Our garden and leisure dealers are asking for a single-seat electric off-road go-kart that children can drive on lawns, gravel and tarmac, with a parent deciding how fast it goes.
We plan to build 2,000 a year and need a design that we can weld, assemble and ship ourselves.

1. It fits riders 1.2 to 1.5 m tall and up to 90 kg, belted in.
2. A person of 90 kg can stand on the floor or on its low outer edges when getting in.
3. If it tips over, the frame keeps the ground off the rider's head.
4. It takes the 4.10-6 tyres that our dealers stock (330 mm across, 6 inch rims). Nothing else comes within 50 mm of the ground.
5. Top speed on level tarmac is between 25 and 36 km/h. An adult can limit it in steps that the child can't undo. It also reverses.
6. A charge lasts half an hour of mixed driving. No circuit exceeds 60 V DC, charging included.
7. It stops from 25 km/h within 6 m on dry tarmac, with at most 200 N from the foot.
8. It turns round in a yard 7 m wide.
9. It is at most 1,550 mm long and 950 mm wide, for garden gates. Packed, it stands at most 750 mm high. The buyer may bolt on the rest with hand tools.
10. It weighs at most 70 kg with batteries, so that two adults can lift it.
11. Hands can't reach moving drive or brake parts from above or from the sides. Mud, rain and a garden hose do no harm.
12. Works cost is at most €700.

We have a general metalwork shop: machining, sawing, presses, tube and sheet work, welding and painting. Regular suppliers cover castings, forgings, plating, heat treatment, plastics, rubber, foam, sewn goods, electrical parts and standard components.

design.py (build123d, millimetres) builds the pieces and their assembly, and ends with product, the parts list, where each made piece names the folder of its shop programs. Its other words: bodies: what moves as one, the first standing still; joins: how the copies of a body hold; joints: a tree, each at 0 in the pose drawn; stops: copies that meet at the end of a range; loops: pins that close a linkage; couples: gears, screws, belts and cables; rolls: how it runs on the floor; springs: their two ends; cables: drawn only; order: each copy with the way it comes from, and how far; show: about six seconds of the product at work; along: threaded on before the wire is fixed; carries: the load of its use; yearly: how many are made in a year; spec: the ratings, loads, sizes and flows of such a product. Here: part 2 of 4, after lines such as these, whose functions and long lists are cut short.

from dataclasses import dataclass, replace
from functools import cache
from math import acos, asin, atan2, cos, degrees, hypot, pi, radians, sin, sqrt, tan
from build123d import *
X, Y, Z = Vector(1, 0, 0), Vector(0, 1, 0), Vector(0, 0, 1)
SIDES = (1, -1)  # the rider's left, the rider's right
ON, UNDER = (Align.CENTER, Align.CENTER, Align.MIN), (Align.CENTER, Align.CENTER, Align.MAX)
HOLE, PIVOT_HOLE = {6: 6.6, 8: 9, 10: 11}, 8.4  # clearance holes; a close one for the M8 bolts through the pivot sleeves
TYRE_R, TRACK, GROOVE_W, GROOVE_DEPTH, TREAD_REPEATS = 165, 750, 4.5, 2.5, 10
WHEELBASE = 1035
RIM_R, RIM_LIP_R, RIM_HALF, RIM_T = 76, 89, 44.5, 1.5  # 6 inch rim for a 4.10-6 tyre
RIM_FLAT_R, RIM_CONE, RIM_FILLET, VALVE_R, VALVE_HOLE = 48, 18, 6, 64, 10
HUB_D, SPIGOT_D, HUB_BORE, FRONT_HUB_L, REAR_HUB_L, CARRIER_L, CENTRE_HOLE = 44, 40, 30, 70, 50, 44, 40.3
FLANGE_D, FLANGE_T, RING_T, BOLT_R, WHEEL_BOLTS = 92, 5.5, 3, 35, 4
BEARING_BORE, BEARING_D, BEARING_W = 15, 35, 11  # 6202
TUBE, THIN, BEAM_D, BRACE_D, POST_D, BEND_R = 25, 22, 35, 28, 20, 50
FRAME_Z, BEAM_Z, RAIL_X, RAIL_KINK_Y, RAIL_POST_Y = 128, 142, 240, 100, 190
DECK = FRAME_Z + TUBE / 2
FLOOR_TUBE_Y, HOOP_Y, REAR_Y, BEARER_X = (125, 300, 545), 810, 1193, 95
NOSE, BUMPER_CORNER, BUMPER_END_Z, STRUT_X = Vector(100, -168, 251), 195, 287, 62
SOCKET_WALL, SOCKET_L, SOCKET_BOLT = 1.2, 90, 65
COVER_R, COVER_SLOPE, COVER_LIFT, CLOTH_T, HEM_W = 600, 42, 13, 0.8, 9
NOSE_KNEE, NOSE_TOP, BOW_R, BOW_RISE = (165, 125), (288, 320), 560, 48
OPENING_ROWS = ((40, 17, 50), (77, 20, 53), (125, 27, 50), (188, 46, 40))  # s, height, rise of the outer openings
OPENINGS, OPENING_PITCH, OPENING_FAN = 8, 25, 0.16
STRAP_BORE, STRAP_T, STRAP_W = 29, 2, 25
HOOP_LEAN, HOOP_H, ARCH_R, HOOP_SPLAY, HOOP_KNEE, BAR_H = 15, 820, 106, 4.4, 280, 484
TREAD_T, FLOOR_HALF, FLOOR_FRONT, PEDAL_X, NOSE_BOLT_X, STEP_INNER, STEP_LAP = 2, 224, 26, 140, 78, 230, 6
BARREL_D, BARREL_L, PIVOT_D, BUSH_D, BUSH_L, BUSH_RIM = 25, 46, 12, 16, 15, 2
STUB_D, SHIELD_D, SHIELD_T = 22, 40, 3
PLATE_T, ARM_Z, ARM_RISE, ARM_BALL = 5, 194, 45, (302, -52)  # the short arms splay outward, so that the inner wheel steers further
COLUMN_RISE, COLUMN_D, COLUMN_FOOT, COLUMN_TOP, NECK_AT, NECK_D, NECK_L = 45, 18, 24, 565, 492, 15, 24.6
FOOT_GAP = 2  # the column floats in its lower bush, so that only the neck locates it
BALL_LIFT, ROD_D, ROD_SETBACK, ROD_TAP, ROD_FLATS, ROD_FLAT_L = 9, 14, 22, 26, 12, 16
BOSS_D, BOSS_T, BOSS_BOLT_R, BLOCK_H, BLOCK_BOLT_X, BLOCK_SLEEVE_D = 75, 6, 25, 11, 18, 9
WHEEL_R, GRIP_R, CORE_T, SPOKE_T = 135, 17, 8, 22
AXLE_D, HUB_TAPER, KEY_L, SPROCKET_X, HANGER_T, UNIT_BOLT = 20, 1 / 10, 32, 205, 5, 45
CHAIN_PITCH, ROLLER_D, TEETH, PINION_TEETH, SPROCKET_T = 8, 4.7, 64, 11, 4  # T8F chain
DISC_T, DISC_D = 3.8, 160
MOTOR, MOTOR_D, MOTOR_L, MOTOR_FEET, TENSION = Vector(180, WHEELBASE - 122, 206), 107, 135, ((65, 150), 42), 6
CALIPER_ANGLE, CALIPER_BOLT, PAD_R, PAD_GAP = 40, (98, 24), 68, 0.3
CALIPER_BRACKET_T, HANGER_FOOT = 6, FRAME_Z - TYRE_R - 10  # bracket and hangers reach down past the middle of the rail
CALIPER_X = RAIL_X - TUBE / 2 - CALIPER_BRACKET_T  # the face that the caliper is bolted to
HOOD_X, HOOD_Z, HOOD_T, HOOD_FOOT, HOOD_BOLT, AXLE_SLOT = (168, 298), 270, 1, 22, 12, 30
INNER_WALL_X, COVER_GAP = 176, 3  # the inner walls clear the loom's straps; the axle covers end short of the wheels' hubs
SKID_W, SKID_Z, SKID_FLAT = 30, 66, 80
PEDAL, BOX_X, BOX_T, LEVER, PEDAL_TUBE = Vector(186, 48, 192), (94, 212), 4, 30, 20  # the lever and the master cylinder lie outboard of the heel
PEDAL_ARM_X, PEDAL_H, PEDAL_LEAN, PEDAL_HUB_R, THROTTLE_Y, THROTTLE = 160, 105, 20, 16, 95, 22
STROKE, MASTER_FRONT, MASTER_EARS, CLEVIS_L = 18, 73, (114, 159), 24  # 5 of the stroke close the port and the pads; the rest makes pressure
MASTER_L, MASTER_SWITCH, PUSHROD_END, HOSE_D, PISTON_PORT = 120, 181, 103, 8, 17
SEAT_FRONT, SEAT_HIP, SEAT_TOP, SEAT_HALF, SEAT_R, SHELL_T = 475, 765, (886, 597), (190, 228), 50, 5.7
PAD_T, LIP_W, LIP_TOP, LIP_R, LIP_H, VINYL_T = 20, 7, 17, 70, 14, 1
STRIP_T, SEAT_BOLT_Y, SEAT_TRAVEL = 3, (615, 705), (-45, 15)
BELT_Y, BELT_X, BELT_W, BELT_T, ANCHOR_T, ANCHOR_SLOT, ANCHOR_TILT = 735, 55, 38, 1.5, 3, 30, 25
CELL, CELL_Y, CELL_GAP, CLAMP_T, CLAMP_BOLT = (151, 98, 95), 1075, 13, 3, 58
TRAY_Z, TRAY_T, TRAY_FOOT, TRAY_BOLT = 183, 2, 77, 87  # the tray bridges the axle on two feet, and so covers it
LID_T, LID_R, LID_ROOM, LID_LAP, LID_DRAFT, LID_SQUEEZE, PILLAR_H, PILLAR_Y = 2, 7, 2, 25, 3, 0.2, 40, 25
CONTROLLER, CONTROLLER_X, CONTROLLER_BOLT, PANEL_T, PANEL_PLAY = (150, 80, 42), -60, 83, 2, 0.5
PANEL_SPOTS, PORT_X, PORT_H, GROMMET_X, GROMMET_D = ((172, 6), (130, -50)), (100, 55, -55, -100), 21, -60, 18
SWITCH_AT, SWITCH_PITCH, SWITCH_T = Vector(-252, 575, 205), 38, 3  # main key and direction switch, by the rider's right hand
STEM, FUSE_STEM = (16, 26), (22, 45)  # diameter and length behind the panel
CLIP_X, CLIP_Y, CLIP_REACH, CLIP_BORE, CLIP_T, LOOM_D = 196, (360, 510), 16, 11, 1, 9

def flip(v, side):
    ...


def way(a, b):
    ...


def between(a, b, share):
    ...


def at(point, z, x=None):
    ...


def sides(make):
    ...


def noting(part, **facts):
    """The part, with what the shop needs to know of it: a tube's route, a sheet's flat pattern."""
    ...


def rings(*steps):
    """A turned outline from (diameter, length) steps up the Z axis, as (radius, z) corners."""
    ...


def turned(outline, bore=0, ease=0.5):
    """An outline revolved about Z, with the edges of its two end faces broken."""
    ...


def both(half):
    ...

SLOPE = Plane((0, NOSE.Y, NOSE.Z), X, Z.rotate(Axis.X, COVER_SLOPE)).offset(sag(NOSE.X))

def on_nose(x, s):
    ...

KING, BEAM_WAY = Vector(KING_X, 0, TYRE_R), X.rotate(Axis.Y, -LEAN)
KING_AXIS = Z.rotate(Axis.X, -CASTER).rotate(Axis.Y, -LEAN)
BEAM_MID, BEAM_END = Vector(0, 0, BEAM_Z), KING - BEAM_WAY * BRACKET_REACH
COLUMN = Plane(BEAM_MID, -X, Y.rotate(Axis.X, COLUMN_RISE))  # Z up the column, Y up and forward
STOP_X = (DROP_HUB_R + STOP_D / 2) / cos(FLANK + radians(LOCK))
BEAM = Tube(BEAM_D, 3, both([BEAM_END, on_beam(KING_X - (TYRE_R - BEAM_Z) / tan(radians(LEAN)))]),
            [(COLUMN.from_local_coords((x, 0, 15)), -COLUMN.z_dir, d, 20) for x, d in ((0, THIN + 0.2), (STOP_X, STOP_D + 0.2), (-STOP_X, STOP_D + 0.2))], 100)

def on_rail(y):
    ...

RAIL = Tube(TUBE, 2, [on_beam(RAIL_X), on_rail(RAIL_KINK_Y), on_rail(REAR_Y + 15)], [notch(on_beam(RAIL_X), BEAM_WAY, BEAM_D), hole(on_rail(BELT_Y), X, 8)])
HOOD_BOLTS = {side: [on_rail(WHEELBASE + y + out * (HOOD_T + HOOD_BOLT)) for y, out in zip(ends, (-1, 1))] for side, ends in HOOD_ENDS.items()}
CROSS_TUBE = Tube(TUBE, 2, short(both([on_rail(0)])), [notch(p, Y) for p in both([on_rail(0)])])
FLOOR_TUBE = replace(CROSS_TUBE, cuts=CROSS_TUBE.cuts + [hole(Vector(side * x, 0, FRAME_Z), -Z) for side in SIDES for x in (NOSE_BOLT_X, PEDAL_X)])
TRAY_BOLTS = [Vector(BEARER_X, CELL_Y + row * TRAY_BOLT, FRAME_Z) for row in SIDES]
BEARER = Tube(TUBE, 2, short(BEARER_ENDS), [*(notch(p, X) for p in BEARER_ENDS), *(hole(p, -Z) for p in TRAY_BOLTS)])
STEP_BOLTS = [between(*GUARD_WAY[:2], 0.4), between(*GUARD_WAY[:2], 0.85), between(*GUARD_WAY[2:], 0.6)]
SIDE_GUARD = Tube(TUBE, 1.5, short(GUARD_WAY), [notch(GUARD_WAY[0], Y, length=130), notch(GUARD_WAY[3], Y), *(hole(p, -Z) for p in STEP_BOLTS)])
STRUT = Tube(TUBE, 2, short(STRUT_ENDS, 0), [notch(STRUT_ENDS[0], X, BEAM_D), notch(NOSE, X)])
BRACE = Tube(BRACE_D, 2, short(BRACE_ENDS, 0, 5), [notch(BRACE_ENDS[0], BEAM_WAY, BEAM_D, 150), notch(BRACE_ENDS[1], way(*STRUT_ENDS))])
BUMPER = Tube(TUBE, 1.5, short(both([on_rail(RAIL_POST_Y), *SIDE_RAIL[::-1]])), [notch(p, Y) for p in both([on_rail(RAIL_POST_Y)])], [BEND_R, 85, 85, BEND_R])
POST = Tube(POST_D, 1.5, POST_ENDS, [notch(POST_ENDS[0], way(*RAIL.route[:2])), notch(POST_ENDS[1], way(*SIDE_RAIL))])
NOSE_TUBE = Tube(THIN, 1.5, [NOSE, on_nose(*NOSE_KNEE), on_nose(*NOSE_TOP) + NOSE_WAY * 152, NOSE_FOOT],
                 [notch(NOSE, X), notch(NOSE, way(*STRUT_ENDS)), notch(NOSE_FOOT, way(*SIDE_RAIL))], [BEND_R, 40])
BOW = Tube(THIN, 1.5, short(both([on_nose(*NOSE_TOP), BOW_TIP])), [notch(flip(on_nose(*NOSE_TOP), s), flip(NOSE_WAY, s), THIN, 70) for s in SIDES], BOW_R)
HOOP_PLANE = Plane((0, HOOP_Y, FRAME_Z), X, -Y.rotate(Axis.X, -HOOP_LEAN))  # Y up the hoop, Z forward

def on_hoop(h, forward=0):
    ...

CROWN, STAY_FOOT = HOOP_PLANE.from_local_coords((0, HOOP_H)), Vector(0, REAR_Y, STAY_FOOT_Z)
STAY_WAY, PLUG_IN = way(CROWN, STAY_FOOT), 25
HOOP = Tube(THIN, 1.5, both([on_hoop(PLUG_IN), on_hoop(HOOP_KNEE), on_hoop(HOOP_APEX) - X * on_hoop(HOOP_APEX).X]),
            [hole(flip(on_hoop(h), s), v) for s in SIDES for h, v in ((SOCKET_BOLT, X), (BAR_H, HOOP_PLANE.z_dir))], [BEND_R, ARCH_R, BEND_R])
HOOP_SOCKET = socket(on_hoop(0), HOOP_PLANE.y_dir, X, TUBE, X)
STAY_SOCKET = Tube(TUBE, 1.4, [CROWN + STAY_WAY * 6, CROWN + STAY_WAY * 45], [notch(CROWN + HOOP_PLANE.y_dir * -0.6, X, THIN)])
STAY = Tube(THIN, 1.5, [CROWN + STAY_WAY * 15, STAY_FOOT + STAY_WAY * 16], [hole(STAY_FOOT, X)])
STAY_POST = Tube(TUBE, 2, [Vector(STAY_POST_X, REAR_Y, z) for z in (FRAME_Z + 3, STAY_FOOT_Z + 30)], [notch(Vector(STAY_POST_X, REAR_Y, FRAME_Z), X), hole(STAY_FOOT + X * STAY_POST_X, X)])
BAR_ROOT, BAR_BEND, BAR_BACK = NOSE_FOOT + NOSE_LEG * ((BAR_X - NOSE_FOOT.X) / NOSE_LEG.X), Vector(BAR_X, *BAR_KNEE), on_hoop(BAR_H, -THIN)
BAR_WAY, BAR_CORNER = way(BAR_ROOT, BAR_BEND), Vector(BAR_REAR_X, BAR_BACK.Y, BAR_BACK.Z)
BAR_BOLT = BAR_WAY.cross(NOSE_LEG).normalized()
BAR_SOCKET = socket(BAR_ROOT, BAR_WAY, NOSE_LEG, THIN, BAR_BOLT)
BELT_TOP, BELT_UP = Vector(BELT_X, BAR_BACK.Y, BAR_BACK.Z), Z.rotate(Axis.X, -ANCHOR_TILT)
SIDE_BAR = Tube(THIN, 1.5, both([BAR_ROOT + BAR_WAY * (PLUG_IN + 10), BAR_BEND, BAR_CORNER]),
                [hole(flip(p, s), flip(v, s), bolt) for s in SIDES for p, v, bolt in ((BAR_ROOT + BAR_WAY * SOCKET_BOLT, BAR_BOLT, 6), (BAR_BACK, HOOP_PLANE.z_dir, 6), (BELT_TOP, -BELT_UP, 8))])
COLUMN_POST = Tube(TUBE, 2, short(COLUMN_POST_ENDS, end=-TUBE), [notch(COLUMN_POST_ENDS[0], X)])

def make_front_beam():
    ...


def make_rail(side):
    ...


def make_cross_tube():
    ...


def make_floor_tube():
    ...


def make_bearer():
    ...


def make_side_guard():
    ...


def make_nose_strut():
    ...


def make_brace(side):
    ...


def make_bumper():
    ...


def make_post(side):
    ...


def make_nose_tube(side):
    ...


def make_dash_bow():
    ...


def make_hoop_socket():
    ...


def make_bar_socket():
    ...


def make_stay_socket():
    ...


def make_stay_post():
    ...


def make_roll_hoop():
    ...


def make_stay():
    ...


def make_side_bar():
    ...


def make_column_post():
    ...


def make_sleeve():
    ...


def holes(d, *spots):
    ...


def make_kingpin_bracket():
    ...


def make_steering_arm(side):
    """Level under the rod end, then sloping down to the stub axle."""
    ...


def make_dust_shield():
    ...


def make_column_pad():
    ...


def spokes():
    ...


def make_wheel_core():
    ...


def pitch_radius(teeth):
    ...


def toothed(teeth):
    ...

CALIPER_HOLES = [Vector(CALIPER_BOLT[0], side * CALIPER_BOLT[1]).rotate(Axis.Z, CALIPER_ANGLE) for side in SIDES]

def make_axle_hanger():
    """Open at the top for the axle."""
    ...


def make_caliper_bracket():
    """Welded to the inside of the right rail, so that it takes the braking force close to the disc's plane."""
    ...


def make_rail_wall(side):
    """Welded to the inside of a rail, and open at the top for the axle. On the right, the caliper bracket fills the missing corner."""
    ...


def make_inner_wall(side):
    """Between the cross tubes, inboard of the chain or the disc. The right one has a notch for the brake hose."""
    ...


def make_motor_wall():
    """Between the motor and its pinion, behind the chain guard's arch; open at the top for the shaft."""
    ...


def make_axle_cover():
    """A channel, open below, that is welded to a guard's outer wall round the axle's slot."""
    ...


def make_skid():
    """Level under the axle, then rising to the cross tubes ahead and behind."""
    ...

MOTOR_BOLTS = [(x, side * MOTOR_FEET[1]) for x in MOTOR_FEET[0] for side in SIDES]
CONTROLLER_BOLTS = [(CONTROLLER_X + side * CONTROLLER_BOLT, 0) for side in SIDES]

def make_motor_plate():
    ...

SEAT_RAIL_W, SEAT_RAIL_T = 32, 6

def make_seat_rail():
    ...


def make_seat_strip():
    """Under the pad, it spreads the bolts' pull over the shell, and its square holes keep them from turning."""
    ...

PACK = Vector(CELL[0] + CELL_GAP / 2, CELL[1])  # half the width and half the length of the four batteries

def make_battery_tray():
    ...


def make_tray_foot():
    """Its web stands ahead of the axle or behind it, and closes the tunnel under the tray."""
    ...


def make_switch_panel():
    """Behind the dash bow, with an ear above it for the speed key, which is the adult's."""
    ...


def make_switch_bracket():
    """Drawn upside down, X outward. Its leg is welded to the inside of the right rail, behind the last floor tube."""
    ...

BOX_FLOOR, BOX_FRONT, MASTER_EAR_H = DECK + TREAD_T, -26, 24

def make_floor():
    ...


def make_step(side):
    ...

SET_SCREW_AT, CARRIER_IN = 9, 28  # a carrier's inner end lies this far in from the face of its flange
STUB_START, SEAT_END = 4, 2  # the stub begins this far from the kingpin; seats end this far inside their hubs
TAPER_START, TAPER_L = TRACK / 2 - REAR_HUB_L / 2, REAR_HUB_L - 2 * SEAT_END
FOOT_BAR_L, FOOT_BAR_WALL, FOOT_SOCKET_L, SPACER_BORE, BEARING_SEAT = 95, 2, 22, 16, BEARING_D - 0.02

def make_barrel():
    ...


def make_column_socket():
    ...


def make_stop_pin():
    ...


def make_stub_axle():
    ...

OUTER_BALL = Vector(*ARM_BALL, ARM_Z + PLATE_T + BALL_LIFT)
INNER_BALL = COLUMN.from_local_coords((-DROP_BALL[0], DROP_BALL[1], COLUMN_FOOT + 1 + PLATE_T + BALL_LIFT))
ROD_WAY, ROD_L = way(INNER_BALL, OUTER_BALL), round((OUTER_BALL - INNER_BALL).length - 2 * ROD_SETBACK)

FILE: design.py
def make_steering_wheel():
    outline, core = spokes(), make_wheel_core()
    with BuildPart() as piece:
        Torus(WHEEL_R, GRIP_R)
        extrude(outline, SPOKE_T / 2, both=True, taper=12)
        with BuildSketch(Plane.XY.offset(4 - SPOKE_T / 2)):
            for side in SIDES:
                with Locations((side * 88, 25)):
                    SlotOverall(56, 9, side * 8)
        extrude(amount=-4, taper=-10, mode=Mode.SUBTRACT)
        for turn in (0, 180):
            Cone(BOSS_D / 2 + 1, BOSS_D / 2 + 3, GRIP_R, rotation=(turn, 0, 0), align=ON, mode=Mode.SUBTRACT)
        with Locations((0, 0, -CORE_T / 2)):
            add(core, mode=Mode.SUBTRACT)
    return piece.part


SEAT_Z, SEAT_HOLE = DECK + SEAT_RAIL_T, 11.5
SEAT_LIP, SEAT_CREST = Vector(0, SEAT_FRONT, SEAT_Z), Vector(0, *SEAT_TOP)
SEAT = Plane(SEAT_LIP, X, X.cross(SEAT_CREST - SEAT_LIP))  # the seat's rim; Y runs up to the top of the back
SEAT_L = (SEAT_CREST - SEAT_LIP).length
SEAT_BOLTS = [Vector(side * BEARER_X, y, SEAT_Z) for side in SIDES for y in SEAT_BOLT_Y]


@cache
def bucket(inset):
    """The seat's outer form, less inset all round, running on above the rim: a wedge with rounded edges."""
    hip = SEAT.to_local_coords(Vector(0, SEAT_HIP, SEAT_Z))
    wing = Vector(SEAT_HALF[1] - SEAT_HALF[0], SEAT_L).normalized()
    faces = [(hip, hip.cross(X)), (hip, X.cross(hip - Y * SEAT_L)),
             *((X * side * SEAT_HALF[0], Vector(side * wing.Y, -wing.X, -0.12)) for side in SIDES)]
    with BuildPart() as form:
        with Locations((0, 0, SEAT_R)):
            Box(1000, 2000, 400, align=UNDER)
        for point, out in faces:
            split(bisect_by=Plane(point, z_dir=out).offset(-SEAT_R), keep=Keep.BOTTOM)
        offset(amount=SEAT_R - inset)
    return form.part


def make_seat_shell():
    outer, inner = bucket(0), bucket(SHELL_T)
    with BuildPart() as piece:
        add(outer)
        add(inner, mode=Mode.SUBTRACT)
        split(bisect_by=Plane.XY, keep=Keep.BOTTOM)
        with Locations([SEAT.location.inverse() * Pos(p) for p in SEAT_BOLTS]):
            Cylinder(SEAT_HOLE / 2, 4 * SHELL_T, mode=Mode.SUBTRACT)
    return piece.part


def lip_outline(grow):
    """The foam's lip stands out over the shell's rim, but not at the front, where it must clear the floor."""
    with BuildSketch() as plan:
        Polygon(both([Vector(SEAT_HALF[0] + LIP_W, 0), Vector(SEAT_HALF[1] + LIP_W, SEAT_L + LIP_TOP)]), align=None)
        fillet(plan.vertices(), LIP_R)
        if grow:
            offset(amount=grow)
    return plan.sketch


def padding(skin):
    """The foam that lines the shell and lips over its rim, grown by skin where it is covered."""
    outer, inner, lip = bucket(SHELL_T), bucket(SHELL_T + PAD_T + skin), lip_outline(skin)
    with BuildPart() as form:
        extrude(lip, LIP_H + skin, dir=Z)
        fillet(form.edges().group_by(Axis.Z)[-1], LIP_H - 3 + skin)
        add(split(outer, Plane.XY, Keep.BOTTOM, mode=Mode.PRIVATE))
        add(inner, mode=Mode.SUBTRACT)
    return form.part


def make_seat_pad():
    return padding(0)


def make_seat_cover():
    covered, foam = padding(VINYL_T), padding(0)
    with BuildPart() as piece:
        add(covered)
        add(foam, mode=Mode.SUBTRACT)
    return piece.part


LID_H = CLAMP_T + PILLAR_H


def lid_form(grow):
    """The room under the lid, grown by grow and running on below its rim. The batteries' tops are at z = 0."""
    below = LID_LAP + 15
    spread = LID_ROOM - LID_R + below * tan(radians(LID_DRAFT))
    with BuildPart() as form:
        with BuildSketch(Plane.XY.offset(-below)):
            Rectangle(2 * (PACK.X + spread), 2 * (PACK.Y + spread))
        extrude(amount=below + LID_H - LID_R, taper=LID_DRAFT)
        offset(amount=LID_R + grow)
    return form.part


def on_lid(x, row):
    """A place on the outside of the lid's rear (1) or front (-1) wall."""
    y = PACK.Y + LID_ROOM - LID_R + (LID_R + LID_T) / cos(radians(LID_DRAFT)) - PORT_H * tan(radians(LID_DRAFT))
    return at((x, row * y, PORT_H), (Y * row).rotate(Axis.X, row * LID_DRAFT), X)


LID_HOLES = [*((on_lid(x, 1), stem[0] + PANEL_PLAY) for x, stem in zip(PORT_X, (FUSE_STEM, STEM, STEM, STEM))), (on_lid(GROMMET_X, -1), GROMMET_D),
             *((Pos(0, row * PILLAR_Y, LID_H + LID_T), HOLE[6]) for row in SIDES)]


def make_battery_lid():
    """It shuts in every terminal of the pack. The fuses and the charge socket are reached from behind, and the leads leave at the front."""
    outer, inner = lid_form(LID_T), lid_form(0)
    with BuildPart() as piece:
        add(outer)
        add(inner, mode=Mode.SUBTRACT)
        split(bisect_by=Plane.XY.offset(-LID_LAP))
        for place, d in LID_HOLES:
            with Locations(place):
                Cylinder(d / 2, 4 * LID_T, mode=Mode.SUBTRACT)
    return piece.part


def cover_outline():
    with BuildSketch() as plan:
        Polygon(both([Vector(p) for p in ((NOSE.X + 6, -6), (NOSE_KNEE[0] + 12, NOSE_KNEE[1]), (NOSE_TOP[0] + 16, NOSE_TOP[1] + 8))]), align=None)
        fillet(plan.vertices().group_by(Axis.Y)[0], 40)
        fillet(plan.vertices().group_by(Axis.Y)[-1], HEM_W + 1)
    return plan.sketch


def draped(plan, lift):
    """Cloth that lies this far outside the nose's cylinder, cut to the plan."""
    r = COVER_R + lift
    with BuildLine(Plane.XZ.offset(50)) as arc:
        CenterArc((0, -COVER_R), r, 50, 80)
    skin = Face.extrude(arc.edge(), Y * 450) & extrude(plan.sketch, 200, both=True)
    with BuildPart() as piece:
        thicken(skin, CLOTH_T, normal_override=Z)
    return noting(piece.part, flat=plan.sketch, cloth_r=r)


def make_nose_cover():
    outline, last = cover_outline(), (OPENINGS - 1) / 2
    with BuildSketch() as plan:
        add(outline)
        for s, height, rise in OPENING_ROWS:
            for i in range(OPENINGS):
                corners = [(i - last + a * 0.26, s + b * height / 2) for a, b in ((-1, -1), (1, -1), (1, 1), (-1, 1))]
                Polygon([(c * (OPENING_PITCH + OPENING_FAN * (v + 25)), v + rise * (c / last) ** 2) for c, v in corners], align=None, mode=Mode.SUBTRACT)
    return draped(plan, COVER_LIFT)


def make_cover_hem():
    outline = cover_outline()
    with BuildSketch() as plan:
        add(outline)
        offset(amount=-HEM_W, mode=Mode.SUBTRACT)
    return draped(plan, COVER_LIFT + CLOTH_T)


# ---- Bought parts

NUT = {6: (10, 7), 8: (13, 9.2), 10: (16, 11.4), 12: (18, 14.4)}  # ISO 7040: across flats, height
WASHER = {6: (6.4, 12, 1.6), 8: (8.4, 16, 1.6), 12: (13, 24, 2.5)}  # ISO 7089


def make_hex_bolt(d, length):
    with BuildPart() as piece:
        with BuildSketch():
            RegularPolygon(NUT[d][0] / 2, 6, major_radius=False)
        extrude(amount={6: 4, 8: 5.3, 10: 6.4}[d])
        Cylinder(d / 2, length, align=UNDER)
    return piece.part


def make_flange_bolt(d, length):
    """DIN 6921, with a serrated flange that locks it in a tapped hole."""
    flange, height = {6: (14.2, 6.6), 8: (18, 8.1)}[d]
    with BuildPart() as piece:
        with BuildSketch():
            RegularPolygon(NUT[d][0] / 2, 6, major_radius=False)
        extrude(amount=height)
        Cylinder(flange / 2, 1.2, align=ON)
        Cylinder(d / 2, length, align=UNDER)
    return piece.part


def make_socket_screw(d, length, button=False):
    head, height, key = (1.75 * d, 0.55 * d, d - 2) if button else ({6: 10, 8: 13}[d], d, {6: 5, 8: 6}[d])
    with BuildPart() as piece:
        Cylinder(head / 2, height, align=ON)
        fillet(piece.edges().sort_by(Axis.Z)[-1], 0.8 * height if button else 0.6)
        Cylinder(d / 2, length, align=UNDER)
        with BuildSketch(Plane.XY.offset(height)):
            RegularPolygon(key / 2, 6, major_radius=False)
        extrude(amount=-0.6 * height, mode=Mode.SUBTRACT)
    return piece.part


def make_carriage_bolt():
    with BuildPart() as piece:  # DIN 603 M8x30
        Cylinder(10, 4.4, align=ON)
        fillet(piece.edges().sort_by(Axis.Z)[-1], 4)
        Box(8, 8, 5, align=UNDER)
        Cylinder(4, 30, align=UNDER)
    return piece.part


def make_set_screw(length):
    # Cup point and thread locker
    return turned([(3, -length), (3, 0)])

def make_nut(d, flats, height, collar=0):
    with BuildPart() as piece:
        with BuildSketch():
            RegularPolygon(flats / 2, 6, major_radius=False)
        extrude(amount=height - collar)
        Cylinder(0.46 * flats, height, align=ON)
        Hole(d / 2)
    return piece.part


def make_locknut(d):
    return make_nut(d, *NUT[d], collar=0.3 * d)


def make_washer(d):
    return turned(rings(WASHER[d][1:]), WASHER[d][0], ease=0)


def make_key(w):
    with BuildPart() as piece:
        with BuildSketch():
            SlotOverall(KEY_L, w)
        extrude(amount=w)
    return piece.part


def make_bearing_ring(bore, d):
    return turned(rings((d, BEARING_W)), bore, ease=0.6)


def make_bush():
    return turned([*rings((BUSH_D + 6, BUSH_RIM), (BUSH_D + 0.08, BUSH_L - 1)), (BUSH_D / 2 - 0.4, BUSH_RIM + BUSH_L)], PIVOT_D + 0.2, ease=0)


def make_tube_plug(d, wall):
    ribs = d / 2 - wall + 0.3
    return turned([(ribs, -10), (ribs, 0), (d / 2, 0), (d / 2, 3)], ease=1)


def make_block_sleeve():
    return turned(rings((BLOCK_SLEEVE_D, 2 * BLOCK_H)), 6.2, ease=0)


def make_clamp_sleeve():
    """A soft sleeve that keeps the batteries' cases off the clamp bolt."""
    return turned(rings((CELL_GAP - 1, CELL[2])), 6.4, ease=0)


def make_lid_pillar():
    with BuildPart() as piece:
        with BuildSketch():
            RegularPolygon(NUT[6][0] / 2, 6, major_radius=False)
        extrude(amount=PILLAR_H)
        Cylinder(3, 8, align=UNDER)
        with Locations((0, 0, PILLAR_H)):
            Hole(3, 14)
    return piece.part


def make_grommet():
    rim = GROMMET_D + 6
    return turned([(r, z - LID_T - 2) for r, z in rings((rim, 2), (GROMMET_D, LID_T), (rim, 2))], 12)


def round_two(big, small, span):
    """The outline of a band round two circles, the larger one at the origin."""
    angle = degrees(acos((big - small) / span))
    with BuildLine(mode=Mode.PRIVATE) as band:
        a = CenterArc((0, 0), big, angle, 360 - 2 * angle)
        b = CenterArc((span, 0), small, -angle, 2 * angle)
        Line(a @ 1, b @ 0)
        Line(b @ 1, a @ 0)
    return Face(band.wire())


def make_strap():
    return turned([(STRAP_BORE / 2 + STRAP_T, z * STRAP_W / 2) for z in (-1, 1)], STRAP_BORE, ease=0)


def make_loom_strap():
    """Drawn tight round the tube and the loom beside it."""
    with BuildPart() as piece:
        for grow, mode in ((STRAP_T, Mode.ADD), (0, Mode.SUBTRACT)):
            extrude(round_two(TUBE / 2 + grow, LOOM_D / 2 + grow, (TUBE + LOOM_D) / 2), 6, both=True, mode=mode)
    return piece.part


def make_cable_clip():
    with BuildPart() as piece:
        with Locations((-7, 0)):
            Box(CLIP_REACH + 7, 12, 2 * CLIP_T, align=(Align.MIN, Align.CENTER, Align.MIN))
        Hole(HOLE[6] / 2)
        with Locations(at((CLIP_REACH, 0, CLIP_BORE / 2 + 2 * CLIP_T), Y)):
            Cylinder(CLIP_BORE / 2 + 2 * CLIP_T - 0.2, 12)
            Cylinder(CLIP_BORE / 2, 12, mode=Mode.SUBTRACT)
    return piece.part


TUBE_R, TUBE_HALF = 55, 4  # the inner tube where it fills the rim's well
BEAD_R = RIM_R - 1  # the beads are stretched onto the rim


def make_tyre():
    """With its inner tube blown up against the rim. Three slanted grooves repeat on each shoulder."""
    crown = 58.5
    grooves = ([(62, -30), (47, -22), (25, 0), (-9, 36)], [(62, -24), (47, -16), (20, 10), (19, 34)], [(62, -24), (47, -16), (15, 15)])
    with BuildPart() as groove:
        for k, line in enumerate(grooves):
            with BuildSketch(Plane.YZ.rotated((0, 0, k * 120 / TREAD_REPEATS)).offset(TYRE_R - 43)):
                with BuildLine():
                    FilletPolyline([(y, z) for z, y in line], radius=8)
                trace(line_width=GROOVE_W)
            extrude(amount=50)
    with BuildPart() as piece:
        with BuildSketch(Plane.XZ):
            with BuildLine():
                top = CenterArc((TYRE_R - crown, 0), crown, 0, 68)
                TangentArc(top @ 1, (RIM_LIP_R + 1, RIM_HALF), tangent=top % 1)
                FilletPolyline((RIM_LIP_R + 1, RIM_HALF), (BEAD_R, RIM_HALF), (BEAD_R, RIM_CONE - 1), (TUBE_R, TUBE_HALF), (TUBE_R, 0), radius=[RIM_FILLET, RIM_FILLET + 1, 1])
                mirror(about=Plane.XZ)
            make_face()
        revolve(axis=Axis.Z)
        for cutter, start in ((groove.part, 0), (groove.part.mirror(Plane.XY), 180 / TREAD_REPEATS)):
            with PolarLocations(0, TREAD_REPEATS, start):
                add(cutter, mode=Mode.SUBTRACT)
        with BuildSketch(Plane.XZ):
            with Locations((TYRE_R - crown, 0)):
                Circle(crown - GROOVE_DEPTH)
            split(bisect_by=Plane.YZ.offset(TYRE_R - 45))
        revolve(axis=Axis.Z)
    return piece.part


def make_valve():
    with BuildPart() as piece:
        with Locations((VALVE_R, 0)):
            Cylinder(3.8, 38, align=ON)
        with BuildSketch(Plane.XZ):
            Polygon((TUBE_R, 0), (BEAD_R, 0), (BEAD_R, RIM_CONE - 1), (TUBE_R, TUBE_HALF), align=None)
        revolve(axis=Axis.Z, mode=Mode.SUBTRACT)
    return piece.part


def make_rod_ball():
    with BuildPart() as piece:
        Sphere(8)
        Box(20, 20, 12, mode=Mode.INTERSECT)
        Hole(4.05)
    return piece.part


def make_ball_spacer():
    return turned(rings((12, BALL_LIFT - 6)), 8.2, ease=0)


def make_rod_end():
    with BuildPart() as piece:  # ISO 12240-4, M8 male
        Cylinder(12, 9)
        fillet(piece.edges().filter_by(GeomType.CIRCLE), 2.5)
        Cylinder(4, 42, rotation=(0, 90, 0), align=ON)
        Sphere(8.03, mode=Mode.SUBTRACT)
    return piece.part


UNIT_FOOT, UNIT_RING_D, UNIT_SCREW_AT = 11, 32, 29


def make_bearing_housing():
    with BuildPart() as piece:  # UCFL204
        with BuildSketch() as foot:
            Polygon((UNIT_BOLT + 20, 0), (0, 31), (-UNIT_BOLT - 20, 0), (0, -31), align=None)
            fillet(foot.vertices(), 8)
            SlotCenterToCenter(2 * UNIT_BOLT, 23)
            holes(12, (UNIT_BOLT, 0), (-UNIT_BOLT, 0))
        extrude(amount=UNIT_FOOT)
        Cylinder(27, 25.5, align=ON)
        Hole(UNIT_RING_D / 2 + 0.05)
    return piece.part

def make_bearing_insert():
    ring = turned([(UNIT_RING_D / 2, 2.3), (UNIT_RING_D / 2, 33.3)], AXLE_D)
    with BuildPart() as piece:
        add(ring)
        with Locations(at((0, 0, UNIT_SCREW_AT), Y)):
            Cylinder(3, UNIT_RING_D, align=ON, mode=Mode.SUBTRACT)
    return piece.part


def make_motor():
    """X along the shaft, from the face at the pinion's end."""
    foot = DECK + PLATE_T - MOTOR.Z
    with BuildPart() as piece:
        with BuildSketch(Plane.YZ):
            Circle(MOTOR_D / 2)
        extrude(amount=-MOTOR_L)
        chamfer(piece.edges().filter_by(GeomType.CIRCLE), 4)
        with Locations((-MOTOR_L / 2, 0, foot)):
            Box(MOTOR_L - 15, 2 * MOTOR_FEET[1] + 20, 9, align=ON)
        with Locations([(x - MOTOR.X, y, foot) for x, y in MOTOR_BOLTS]):
            Cylinder(3, 9, align=ON, mode=Mode.SUBTRACT)
        Cylinder(6.05, 60, rotation=(0, 90, 0), mode=Mode.SUBTRACT)
    return piece.part


def make_motor_shaft():
    pinion, out = toothed(PINION_TEETH), SPROCKET_X - MOTOR.X
    with BuildPart() as piece:
        extrude(pinion, SPROCKET_T / 2, both=True)
        with Locations((0, 0, 10)):
            Cylinder(6, out + 39.9, align=UNDER)
        with BuildSketch():
            RegularPolygon(8, 6)
        extrude(amount=8)
    return piece.part


AXLE = Vector(0, WHEELBASE, TYRE_R)
CHAIN_SPAN = hypot(MOTOR.Y - AXLE.Y, MOTOR.Z - AXLE.Z)


def make_chain():
    with BuildPart() as piece:
        for grow, width, mode in ((3.8, 9, Mode.ADD), (2.15, 4.8, Mode.SUBTRACT), (-3.8, 9, Mode.SUBTRACT)):
            extrude(round_two(pitch_radius(TEETH) + grow, pitch_radius(PINION_TEETH) + grow, CHAIN_SPAN), width / 2, both=True, mode=mode)
    return piece.part


HANGER_X = RAIL_X + TUBE / 2


def make_caliper():
    """X away from the axle, Z inward from the disc's middle plane."""
    back = SPROCKET_X - CALIPER_X
    with BuildPart() as piece:
        with Locations((CALIPER_BOLT[0], 0, back)):
            Box(26, 2 * CALIPER_BOLT[1] + 20, 22 - back, align=ON)
        with Locations((DISC_D / 2 - 8, 0, -14)):
            Cylinder(20, 46, align=ON)
        with Locations((0, 0, -DISC_T / 2 - PAD_GAP)):
            Cylinder(DISC_D / 2 + 4, DISC_T + 8, align=ON, mode=Mode.SUBTRACT)
        with Locations((PAD_R, 0, 0)):
            Cylinder(12.1, 22, align=ON, mode=Mode.SUBTRACT)
        with Locations(at((PAD_R, 0, PISTON_PORT), -Y)):
            Cylinder(HOSE_D / 2 + PAD_GAP, DISC_D, align=ON, mode=Mode.SUBTRACT)
        with Locations([(CALIPER_BOLT[0], side * CALIPER_BOLT[1], back) for side in SIDES]):
            Cylinder(4, 19, align=ON, mode=Mode.SUBTRACT)
    return piece.part


def make_brake_pad():
    return turned(rings((26, 5), (24, 22 - 5 - DISC_T / 2 - PAD_GAP)), ease=0)


def make_master_cylinder():
    """Z backward from the clevis bolt, X up, Y toward the outer cheek."""
    cheek = BOX_X[1] - BOX_T - PEDAL.X
    with BuildPart() as piece:
        with Locations((0, 0, MASTER_FRONT)):
            Cone(9, 13, 15, align=ON)
        with Locations((0, 0, MASTER_FRONT + 15)):
            Cylinder(13, MASTER_L - 15, align=ON)
        with Locations(at((0, 0, MASTER_SWITCH), X)):
            Cylinder(8, 36, align=ON)
        with Locations((0, 0, sum(MASTER_EARS) / 2)):
            Box(MASTER_EAR_H + 8, cheek, MASTER_EARS[1] - MASTER_EARS[0] + 18, align=(Align.MIN, Align.MIN, Align.CENTER))
            Cylinder(15, 62, rotation=(0, 90, 0), align=ON)
        with Locations([at((MASTER_EAR_H, cheek, z), Y) for z in MASTER_EARS]):
            Hole(3, 17)
        with Locations((0, 0, MASTER_FRONT)):
            Cylinder(3.1, 20, align=ON, mode=Mode.SUBTRACT)
        with Locations((0, 0, MASTER_FRONT + 20)):
            Cylinder(HOSE_D / 2 + 0.2, MASTER_L, align=ON, mode=Mode.SUBTRACT)
    return piece.part


def make_pushrod():
    return turned([(3, CLEVIS_L - 11), (3, PUSHROD_END)])


def make_clevis():
    with BuildPart() as piece:  # DIN 71752 G 6x12
        with Locations((0, 0, -7)):
            Box(12, 12, CLEVIS_L + 7, align=ON)
            Box(12, 6, 19.5, align=ON, mode=Mode.SUBTRACT)
        Cylinder(3, CLEVIS_L, align=ON, mode=Mode.SUBTRACT)
        Cylinder(3.05, 12, rotation=(90, 0, 0), mode=Mode.SUBTRACT)
    return piece.part


JAM_NUT_T = 3
SPRING_D, SPRING_WIRE, SPRING_PRELOAD, SPRING_SEAT = 11, 1.3, 9, CLEVIS_L + JAM_NUT_T


def make_return_spring():
    return turned(rings((SPRING_D, MASTER_FRONT - SPRING_SEAT)), SPRING_D - 2 * SPRING_WIRE, ease=0)


THROTTLE_AT, THROTTLE_BASE = Vector(-PEDAL_X, THROTTLE_Y, BOX_FLOOR + 22), 4


def make_accelerator_base():
    with BuildPart() as piece:
        with BuildSketch(Plane.XY.offset(BOX_FLOOR - THROTTLE_AT.Z)):
            with Locations((0, -22)):
                RectangleRounded(56, FLOOR_TUBE_Y[1] - THROTTLE_Y + 35, 8, align=(Align.CENTER, Align.MIN))
            holes(HOLE[6], *((0, y - THROTTLE_AT.Y) for y in FLOOR_TUBE_Y[:2]))
        extrude(amount=THROTTLE_BASE)
        with Locations([(side * 21, 0, -4) for side in SIDES]):
            Box(12, 30, 32)
        Cylinder(4, 40, rotation=(0, 90, 0))
    return piece.part


def make_accelerator_pedal():
    with BuildPart() as piece:
        Cylinder(11, 29.6, rotation=(0, 90, 0))
        with BuildSketch(Plane.XY.rotated((-55, 0, 0))):
            with Locations((0, -25)):
                Rectangle(29.6, 50)
            with Locations((0, -105)):
                RectangleRounded(62, 130, 15)
        extrude(amount=4, both=True)
        Cylinder(4.1, 40, rotation=(0, 90, 0), mode=Mode.SUBTRACT)
    return piece.part


CELL_TAB = Vector(CELL[0] / 2 - 14, 30, CELL[2] + 7)


def make_battery():
    with BuildPart() as piece:
        Box(*CELL, align=ON)
        fillet(piece.edges().filter_by(Axis.Z), 4)
        with Locations([(CELL_TAB.X, side * CELL_TAB.Y, CELL_TAB.Z) for side in SIDES]):
            Box(6.35, 0.8, 7, align=UNDER)  # 6.35 mm tabs
    return piece.part


def make_controller():
    with BuildPart() as piece:
        Box(*CONTROLLER, align=ON)
        with Locations((0, 0, CONTROLLER[2])), GridLocations(0, 8, 1, 9):
            Box(CONTROLLER[0], 4, 8, mode=Mode.SUBTRACT)
        Box(2 * CONTROLLER_BOLT + 16, 30, 2, align=ON)
        with GridLocations(2 * CONTROLLER_BOLT, 0, 2, 1):
            Hole(HOLE[6] / 2)
    return piece.part


TAG_X, TAG_L = 4, 6


def make_panel_part(head_d, head_h, grip=None, stem=STEM, tags=SIDES):
    """A part with a threaded stem for a panel, tags in an insulating shroud behind, and a key or knob in front."""
    with BuildPart() as piece:
        Cylinder(head_d / 2, head_h, align=ON)
        fillet(piece.edges().sort_by(Axis.Z)[-1], 1.5)
        Cylinder(stem[0] / 2, stem[1], align=UNDER)
        with Locations((0, 0, -stem[1])):
            Cylinder(stem[0] / 2 - 1, TAG_L + 3, align=UNDER)
            Cylinder(stem[0] / 2 - 2.2, TAG_L + 3, align=UNDER, mode=Mode.SUBTRACT)
        with Locations([(k * TAG_X, 0, -stem[1]) for k in tags]):
            Box(0.8, 4.8, TAG_L, align=UNDER)
        if grip:
            with BuildSketch(Plane.XZ):
                RectangleRounded(grip[0], head_h + grip[1], 5, align=(Align.CENTER, Align.MIN))
            extrude(amount=2.5, both=True)
    return piece.part


def facing(point, z, x=None):
    """A place on the rider's left and its counterpart on the right."""
    return [at(flip(point, side), flip(z, side), x and flip(x, side)) for side in SIDES]


# The harness's end plates lie on the rails and on the side bar, with X toward the webbing.
ANCHORS = facing(on_rail(BELT_Y) - X * TUBE / 2, -X, SEAT.z_dir) + facing(BELT_TOP + BELT_UP * THIN / 2, BELT_UP, X.cross(BELT_UP))


def make_anchor_plate():
    with BuildPart() as piece:
        with BuildSketch() as plan:
            Polygon([(x, side * y) for side in SIDES for x, y in ((-13, 9), (ANCHOR_SLOT - 9, BELT_W / 2 + 8), (ANCHOR_SLOT + 10, BELT_W / 2 + 8))[::-side]], align=None)
            fillet(plan.vertices(), 7)
            holes(HOLE[8], (0, 0))
            with Locations((ANCHOR_SLOT, 0)):
                SlotCenterToCenter(BELT_W, 5, 90, mode=Mode.SUBTRACT)
        extrude(amount=ANCHOR_T)
    return piece.part


def make_harness():
    plates = [SEAT.location.inverse() * place for place in ANCHORS]
    lap, rise, bar = ((plates[k] * Pos(ANCHOR_SLOT + x, 0, ANCHOR_T + BELT_T / 2)).position for k, x in ((0, 0), (2, 14), (2, 0)))
    crest = SEAT.from_local_coords((0, SEAT_L + LIP_TOP - 5, LIP_H + VINYL_T + BELT_T))
    over = [*(SEAT.to_local_coords(crest + Y * y) for y in SEAT_TRAVEL), rise, bar]
    top = over[0].Z
    with BuildPart() as piece:
        with BuildSketch(Plane.XZ.offset(-lap.Y)):
            with BuildLine():
                FilletPolyline(both([Vector(lap.X, lap.Z), Vector(lap.X, top)]), radius=15)
            trace(line_width=BELT_T)
        extrude(amount=BELT_W / 2, both=True)
        with BuildSketch(Plane.YZ.offset(BELT_X), Plane.YZ.offset(-BELT_X)):
            with BuildLine():
                FilletPolyline((lap.Y, top), *((p.Y, p.Z) for p in over), radius=8)
            trace(line_width=BELT_T)
        extrude(amount=BELT_W / 2, both=True)
        with Locations([plate * Pos(ANCHOR_SLOT, 0) for plate in plates]):
            Box(5, BELT_W, ANCHOR_T + BELT_T, align=ON)  # the sewn loops
        with Locations((0, lap.Y, top)):
            Box(60, 46, 14)  # the buckle
            with Locations([place for side in SIDES for place in (Pos(side * 140, 0), Pos(side * BELT_X, 130) * Rot(0, 0, 90))]):
                Box(30, BELT_W + 10, 7)  # the adjusters
    return piece.part


# ---- Places


def up(places, z):
    return [place * Pos(0, 0, z) for place in places]


def down(places, z):
    """Turned over, as a nut is on the far side of a grip."""
    return [place * Pos(0, 0, z) * Rot(180, 0, 0) for place in places]


def strap_at(a, b, share, pull):
    """A loop under the cover, between two (x, s) on a tube; the cover pulls it aside until it bears on the tube."""
    x, s, _ = between(Vector(a), Vector(b), share)
    out = way(SLOPE.from_local_coords((0, s, -COVER_R)), on_nose(x, s))
    inward = out.cross(on_nose(*b) - on_nose(*a) if a[1] != b[1] else -X).normalized()
    return on_nose(x, s) + out * (COVER_LIFT - STRAP_T - STRAP_BORE / 2) + inward * pull, out.cross(inward)


KINGPINS = facing(KING, KING_AXIS, BEAM_WAY)
FRONT_WHEELS, REAR_WHEELS = (facing(Vector(TRACK / 2, y, TYRE_R), X, Z) for y in (0, WHEELBASE))
WHEELS, CARRIERS = FRONT_WHEELS + REAR_WHEELS, facing(AXLE + X * SPROCKET_X, X, Z)
BOLT_RING = PolarLocations(BOLT_R, WHEEL_BOLTS, 45).locations
CLAMPED = [(hub, 2 * RIM_T) for hub in WHEELS] + [(CARRIERS[0], SPROCKET_T), (CARRIERS[1], DISC_T)]  # what each hub flange carries, by its thickness
CARRIER_ENDS = [hub * Pos(0, 0, -t / 2 - CARRIER_IN) for hub, t in CLAMPED[4:]]
BEARINGS = [hub * Pos(0, 0, z) for hub in FRONT_WHEELS for z in (-FRONT_HUB_L / 2, FRONT_HUB_L / 2 - BEARING_W)]
HUB_ENDS = up(FRONT_WHEELS, FRONT_HUB_L / 2) + up(REAR_WHEELS, REAR_HUB_L / 2)
UNITS = facing(AXLE + X * (HANGER_X + HANGER_T), X, Y)
UNIT_BOLT_AT = [unit * Pos(side * UNIT_BOLT, 0, UNIT_FOOT) for unit in UNITS for side in SIDES]
CALIPER_BOLT_AT = [at((-CALIPER_X - CALIPER_BRACKET_T, AXLE.Y + p.X, AXLE.Z + p.Y), -X) for p in CALIPER_HOLES]
CALIPER = at(AXLE - X * SPROCKET_X, X, Y.rotate(Axis.X, CALIPER_ANGLE))
BALLS = [*facing(OUTER_BALL, Z), *facing(INNER_BALL, COLUMN.z_dir)]
EYES = [place for point, axis, out in ((OUTER_BALL, Z, -ROD_WAY), (INNER_BALL, COLUMN.z_dir, ROD_WAY)) for place in facing(point, axis - out * axis.dot(out), out)]
BLOCKS = at(COLUMN.from_local_coords((0, 0, NECK_AT)), COLUMN.y_dir, X)
BLOCK_BOLTS = [BLOCKS * Pos(side * BLOCK_BOLT_X, 0) for side in SIDES]
PIVOT, PEDAL_WAY = at((sum(BOX_X) / 2, PEDAL.Y, PEDAL.Z), X, Y), Z.rotate(Axis.X, PEDAL_LEAN)
PEDAL_ARM = at((PEDAL_ARM_X - PLATE_T / 2, PEDAL.Y, PEDAL.Z), X, PEDAL_WAY)
MASTER, FOOT_BAR = at(PEDAL - Z * LEVER - Y * STROKE / 2, Y, Z), at(PEDAL_ARM.position + PEDAL_WAY * PEDAL_H + X * 10, -X)
CLEVIS_BOLT = at(MASTER.position - X * 6, -X)
PANEL = at(SLOPE.from_local_coords((0, NOSE_TOP[1] + THIN / 2 + PANEL_T)), SLOPE.y_dir, -X)

CELLS = [Pos(side * (CELL[0] + CELL_GAP) / 2, CELL_Y + row * CELL[1] / 2, TRAY_Z + TRAY_T) * Rot(0, 0, 90 - side * 90) for side, row in ((-1, 1), (-1, -1), (1, -1), (1, 1))]
CELL_TOP, PLATE_TOP = TRAY_Z + TRAY_T + CELL[2], DECK + PLATE_T
LID = Pos(0, CELL_Y, CELL_TOP)
PORTS, GROMMET, PILLARS = [LID * on_lid(x, 1) for x in PORT_X], LID * on_lid(GROMMET_X, -1), [LID * Pos(0, row * PILLAR_Y, CLAMP_T) for row in SIDES]
DASH, SWITCHES = [PANEL * Pos(spot) for spot in PANEL_SPOTS], [Pos(SWITCH_AT + Y * row * SWITCH_PITCH / 2) for row in SIDES]
# Straps hold the loom to the bumper's leg and the front cross tube, and the brake hose to that tube and the right bearer; X points to what they hold.
TIES = [at((-RAIL_X, RAIL_POST_Y, 200), Z, X), *(at((x, HOOP_Y, FRAME_Z), X, -Y) for x in (-168, 168, 40)), *(at((-BEARER_X, y, FRAME_Z), Y, X) for y in (866, 958, 1075))]
BAR_REAR_WAY = way(BAR_BEND, BAR_CORNER)
SLEEVES = [*facing(on_hoop(BAR_H + 26), way(*HOOP.route[1:3])), *facing(BAR_BEND - BAR_WAY * 25, -BAR_WAY), *facing(BAR_BEND + BAR_REAR_WAY * 18, BAR_REAR_WAY)]
FOOT_OF_NOSE, BOW_ENDS = (NOSE.X, 0), ((0, NOSE_TOP[1]), NOSE_TOP)
STRAPS = [place for spot in (((0, 0), FOOT_OF_NOSE, 0.68, 0), (FOOT_OF_NOSE, NOSE_KNEE, 0.7, 2.2), (NOSE_KNEE, NOSE_TOP, 0.42, 2.4), (NOSE_KNEE, NOSE_TOP, 0.8, 2.4), (*BOW_ENDS, 0.82, 3.5))
          for place in facing(*strap_at(*spot))] + [at(*strap_at(*BOW_ENDS, 0, 0))]


def through(centres, above, below):
    """Bolts through tubes: where each head bears, and where its nut does."""
    return [(place * Pos(0, 0, above), place * Pos(0, 0, -below) * Rot(180, 0, 0)) for place in centres]


# Locknuts on bolts through tubes, the clevis and the battery clamp are drawn up snug only. The tips of the two front floor bolts stand out below the beam.
HALF = TUBE / 2
NOSE_BOLTS = through(facing(Vector(NOSE_BOLT_X, FLOOR_TUBE_Y[0], FRAME_Z), Z), HALF + TREAD_T, HALF)
TUBE_BOLTS = [
    *through([*facing(Vector(PEDAL_X, FLOOR_TUBE_Y[2], FRAME_Z), Z), *(place for p in STEP_BOLTS for place in facing(p, Z))], HALF + TREAD_T, HALF),  # 1 to 8: floor, steps
    *through([*facing(BAR_ROOT + BAR_WAY * SOCKET_BOLT, BAR_BOLT), *facing(on_hoop(SOCKET_BOLT), -X)], HALF, HALF),  # 9 to 12: sockets
    *through([Pos(flip(p, side)) for side in SIDES for p in HOOD_BOLTS[side]], HALF + HOOD_T, HALF),  # 13 to 16: guards
    *through([Pos(flip(p, side)) for side in SIDES for p in TRAY_BOLTS], HALF + TRAY_T, HALF)]  # 17 to 20: tray
BASE_BOLTS = [bolt for side, t in zip(SIDES, (BOX_T, THROTTLE_BASE)) for bolt in through([Pos(side * PEDAL_X, y, FRAME_Z) for y in FLOOR_TUBE_Y[:2]], HALF + TREAD_T + t, HALF)]
CLIP_BOLTS = through([Pos(side * CLIP_X, y, DECK) for y in CLIP_Y for side in SIDES], TREAD_T + 2 * CLIP_T, 0)
FLANGE_BOLTS = [bolt for hub, t in CLAMPED for bolt in through([hub * p for p in BOLT_RING], t / 2 + RING_T * (hub in WHEELS), t / 2 + FLANGE_T)]
CROSS_BOLTS = through(facing(BAR_BACK, -HOOP_PLANE.z_dir), THIN / 2, 1.5 * THIN) + through([at(STAY_FOOT, -X)], THIN / 2, THIN / 2 + TUBE)
BELT_BOLTS = through(ANCHORS[:2], ANCHOR_T, TUBE) + through(ANCHORS[2:], ANCHOR_T, THIN)
CLAMP_BOLTS = through([Pos(0, CELL_Y + side * CLAMP_BOLT, TRAY_Z) for side in SIDES], TRAY_T + CELL[2] + CLAMP_T, 0)

CONTROLLER_SCREWS = through([Pos(x, MOTOR.Y, DECK) for x, y in CONTROLLER_BOLTS], PLATE_T + 2, 0)
MOTOR_SCREWS, SEAT_STUDS = down([Pos(x, MOTOR.Y + y) for x, y in MOTOR_BOLTS], DECK), [Pos(p) for p in SEAT_BOLTS]


def copies(places, piece):
    return [place * piece for place in places]


def heads(bolts):
    return [head for head, nut in bolts]


def nuts(bolts):
    return [nut for head, nut in bolts]


if __name__ == "__main__":
    assembly = Compound(children=[
        BEAM.place() * make_front_beam(),  # Front beam
        RAIL.place() * make_rail(1),  # Left rail
        RAIL.place(-1) * make_rail(-1),  # Right rail
        *copies([Pos(0, y) * FLOOR_TUBE.place() for y in FLOOR_TUBE_Y], make_floor_tube()),  # Floor tube
        *copies([Pos(0, y) * CROSS_TUBE.place() for y in (HOOP_Y, REAR_Y)], make_cross_tube()),  # Cross tube
        *copies(sides(BEARER.place), make_bearer()),  # Bearer
        *copies(sides(SIDE_GUARD.place), make_side_guard()),  # Side guard
        *copies(sides(STRUT.place), make_nose_strut()),  # Nose strut
        BRACE.place() * make_brace(1),  # Left brace
        BRACE.place(-1) * make_brace(-1),  # Right brace
        BUMPER.place() * make_bumper(),  # Bumper
        POST.place() * make_post(1),  # Left post
        POST.place(-1) * make_post(-1),  # Right post
        NOSE_TUBE.place() * make_nose_tube(1),  # Left nose tube
        NOSE_TUBE.place(-1) * make_nose_tube(-1),  # Right nose tube
        BOW.place() * make_dash_bow(),  # Dash bow
        *copies(sides(BAR_SOCKET.place), make_bar_socket()),  # Bar socket
        *copies(sides(HOOP_SOCKET.place), make_hoop_socket()),  # Hoop socket
        STAY_POST.place() * make_stay_post(),  # Stay post
        COLUMN_POST.place() * make_column_post(),  # Column post
        BLOCKS * Pos(0, 0, -BLOCK_H - BOSS_T) * make_column_pad(),  # Column pad
        COLUMN.location * Pos(0, 0, COLUMN_FOOT - FOOT_GAP - BUSH_RIM - FOOT_SOCKET_L) * make_column_socket(),  # Column socket
        *copies([COLUMN.location * Pos(side * STOP_X, 0, 11) for side in SIDES], make_stop_pin()),  # Stop pin
        *copies(facing(BEAM_END, BEAM_WAY, KING_AXIS), make_kingpin_bracket()),  # Kingpin bracket
        *copies([at(AXLE + X * x, X, Y) for x in (HANGER_X, -HANGER_X - HANGER_T)], make_axle_hanger()),  # Axle hanger
        at(AXLE - X * (CALIPER_X + CALIPER_BRACKET_T), X, Y) * make_caliper_bracket(),  # Caliper bracket
        *copies([Pos(side * BEARER_X, (HOOP_Y + FLOOR_TUBE_Y[2]) / 2, DECK) for side in SIDES], make_seat_rail()),  # Seat rail
        Pos(0, MOTOR.Y, DECK) * make_motor_plate(),  # Motor plate
        *copies([Pos(side * SPROCKET_X, WHEELBASE, SKID_Z) for side in SIDES], make_skid()),  # Skid
        at(AXLE + X * (RAIL_X - TUBE / 2 - HOOD_T), X, Y) * make_rail_wall(1),  # Left rail wall
        at(AXLE - X * (RAIL_X - TUBE / 2), X, Y) * make_rail_wall(-1),  # Right rail wall
        at(AXLE + X * INNER_WALL_X, X, Y) * make_inner_wall(1),  # Left inner wall
        at(AXLE - X * (INNER_WALL_X + HOOD_T), X, Y) * make_inner_wall(-1),  # Right inner wall
        at(Vector(MOTOR.X + 2, MOTOR.Y, PLATE_TOP), X, Y) * make_motor_wall(),  # Motor wall
        *copies(facing(AXLE + Vector((HOOD_X[1] + TAPER_START - COVER_GAP) / 2, 0, AXLE_SLOT / 2 + 2 * HOOD_T), -Z, X), make_axle_cover()),  # Axle cover
        Pos(0, CELL_Y, TRAY_Z) * make_battery_tray(),  # Battery tray
        *copies([Pos(0, CELL_Y, DECK) * Rot(0, 0, turn) * Pos(0, -TRAY_FOOT) for turn in (0, 180)], make_tray_foot()),  # Tray foot
        at(SWITCH_AT, -Z, -X) * make_switch_bracket(),  # Switch bracket
        PANEL * Pos(0, 0, -PANEL_T) * make_switch_panel(),  # Switch panel
        *copies([*facing(RAIL.route[-1], Y), Pos(STAY_POST.route[-1])], make_tube_plug(TUBE, 2)),  # Tube plug
        Pos(0, 0, DECK) * make_floor(),  # Floor
        Pos(0, 0, DECK) * make_step(1),  # Left step
        Pos(0, 0, DECK) * make_step(-1),  # Right step
        HOOP.place() * make_roll_hoop(),  # Roll hoop
        STAY_SOCKET.place() * make_stay_socket(),  # Stay socket
        STAY.place() * make_stay(),  # Stay
        at(STAY.route[-1], STAY_WAY) * make_tube_plug(THIN, STAY.wall),  # Stay plug
        SIDE_BAR.place() * make_side_bar(),  # Side bar
        *copies(SLEEVES, make_sleeve()),  # Sleeve
        SLOPE.location * make_nose_cover(),  # Nose cover
        SLOPE.location * make_cover_hem(),  # Cover hem
        *copies(STRAPS, make_strap()),  # Strap
        SEAT.location * make_seat_shell(),  # Seat shell
        SEAT.location * make_seat_pad(),  # Seat pad
        SEAT.location * make_seat_cover(),  # Seat cover
        SEAT.location * make_harness(),  # Harness
        *copies(ANCHORS, make_anchor_plate()),  # Anchor plate
        *copies([Pos(side * BEARER_X, sum(SEAT_BOLT_Y) / 2, SEAT_Z + SHELL_T) for side in SIDES], make_seat_strip()),  # Seat strip
        *copies(up(SEAT_STUDS, SHELL_T + STRIP_T), make_carriage_bolt()),  # Seat bolt
        *copies(down(SEAT_STUDS, -SEAT_RAIL_T), make_washer(8)),  # Seat washer
        *copies(down(SEAT_STUDS, -SEAT_RAIL_T - WASHER[8][2]), make_locknut(8)),  # Seat nut
        *copies(heads(BELT_BOLTS), make_hex_bolt(8, 40)),  # Belt bolt
        *copies(nuts(BELT_BOLTS), make_locknut(8)),  # Belt nut
        *copies(heads(NOSE_BOLTS), make_socket_screw(6, 50, button=True)),  # Floor bolt
        *copies(nuts(NOSE_BOLTS), make_locknut(6)),  # Floor nut
        *copies(heads(TUBE_BOLTS), make_socket_screw(6, 35, button=True)),  # Tube bolt
        *copies(nuts(TUBE_BOLTS), make_locknut(6)),  # Tube nut
        *copies(heads(BASE_BOLTS), make_socket_screw(6, 40, button=True)),  # Base bolt
        *copies(nuts(BASE_BOLTS), make_locknut(6)),  # Base nut
        *copies([place for y in CLIP_Y for place in facing(Vector(CLIP_X, y, DECK + TREAD_T), Z, X)], make_cable_clip()),  # Cable clip
        *copies(heads(CLIP_BOLTS), make_socket_screw(6, 12, button=True)),  # Clip screw
        *copies(nuts(CLIP_BOLTS), make_locknut(6)),  # Clip nut
        *copies(TIES, make_loom_strap()),  # Loom strap
        *copies(heads(CROSS_BOLTS), make_socket_screw(6, 55)),  # Cross bolt
        *copies(nuts(CROSS_BOLTS), make_locknut(6)),  # Cross nut
        *copies(up(KINGPINS, -BARREL_L / 2), make_barrel()),  # Barrel

        *copies(facing(KING + X * STUB_START, X, KING_AXIS - X * KING_AXIS.X), make_stub_axle()),  # Stub axle
        *copies(up(FRONT_WHEELS, -FRONT_HUB_L / 2 - 1.5 - SHIELD_T), make_dust_shield()),  # Dust shield
        Pos(*ARM_BALL, ARM_Z) * make_steering_arm(1),  # Left steering arm
        Pos(-ARM_BALL[0], ARM_BALL[1], ARM_Z) * make_steering_arm(-1),  # Right steering arm
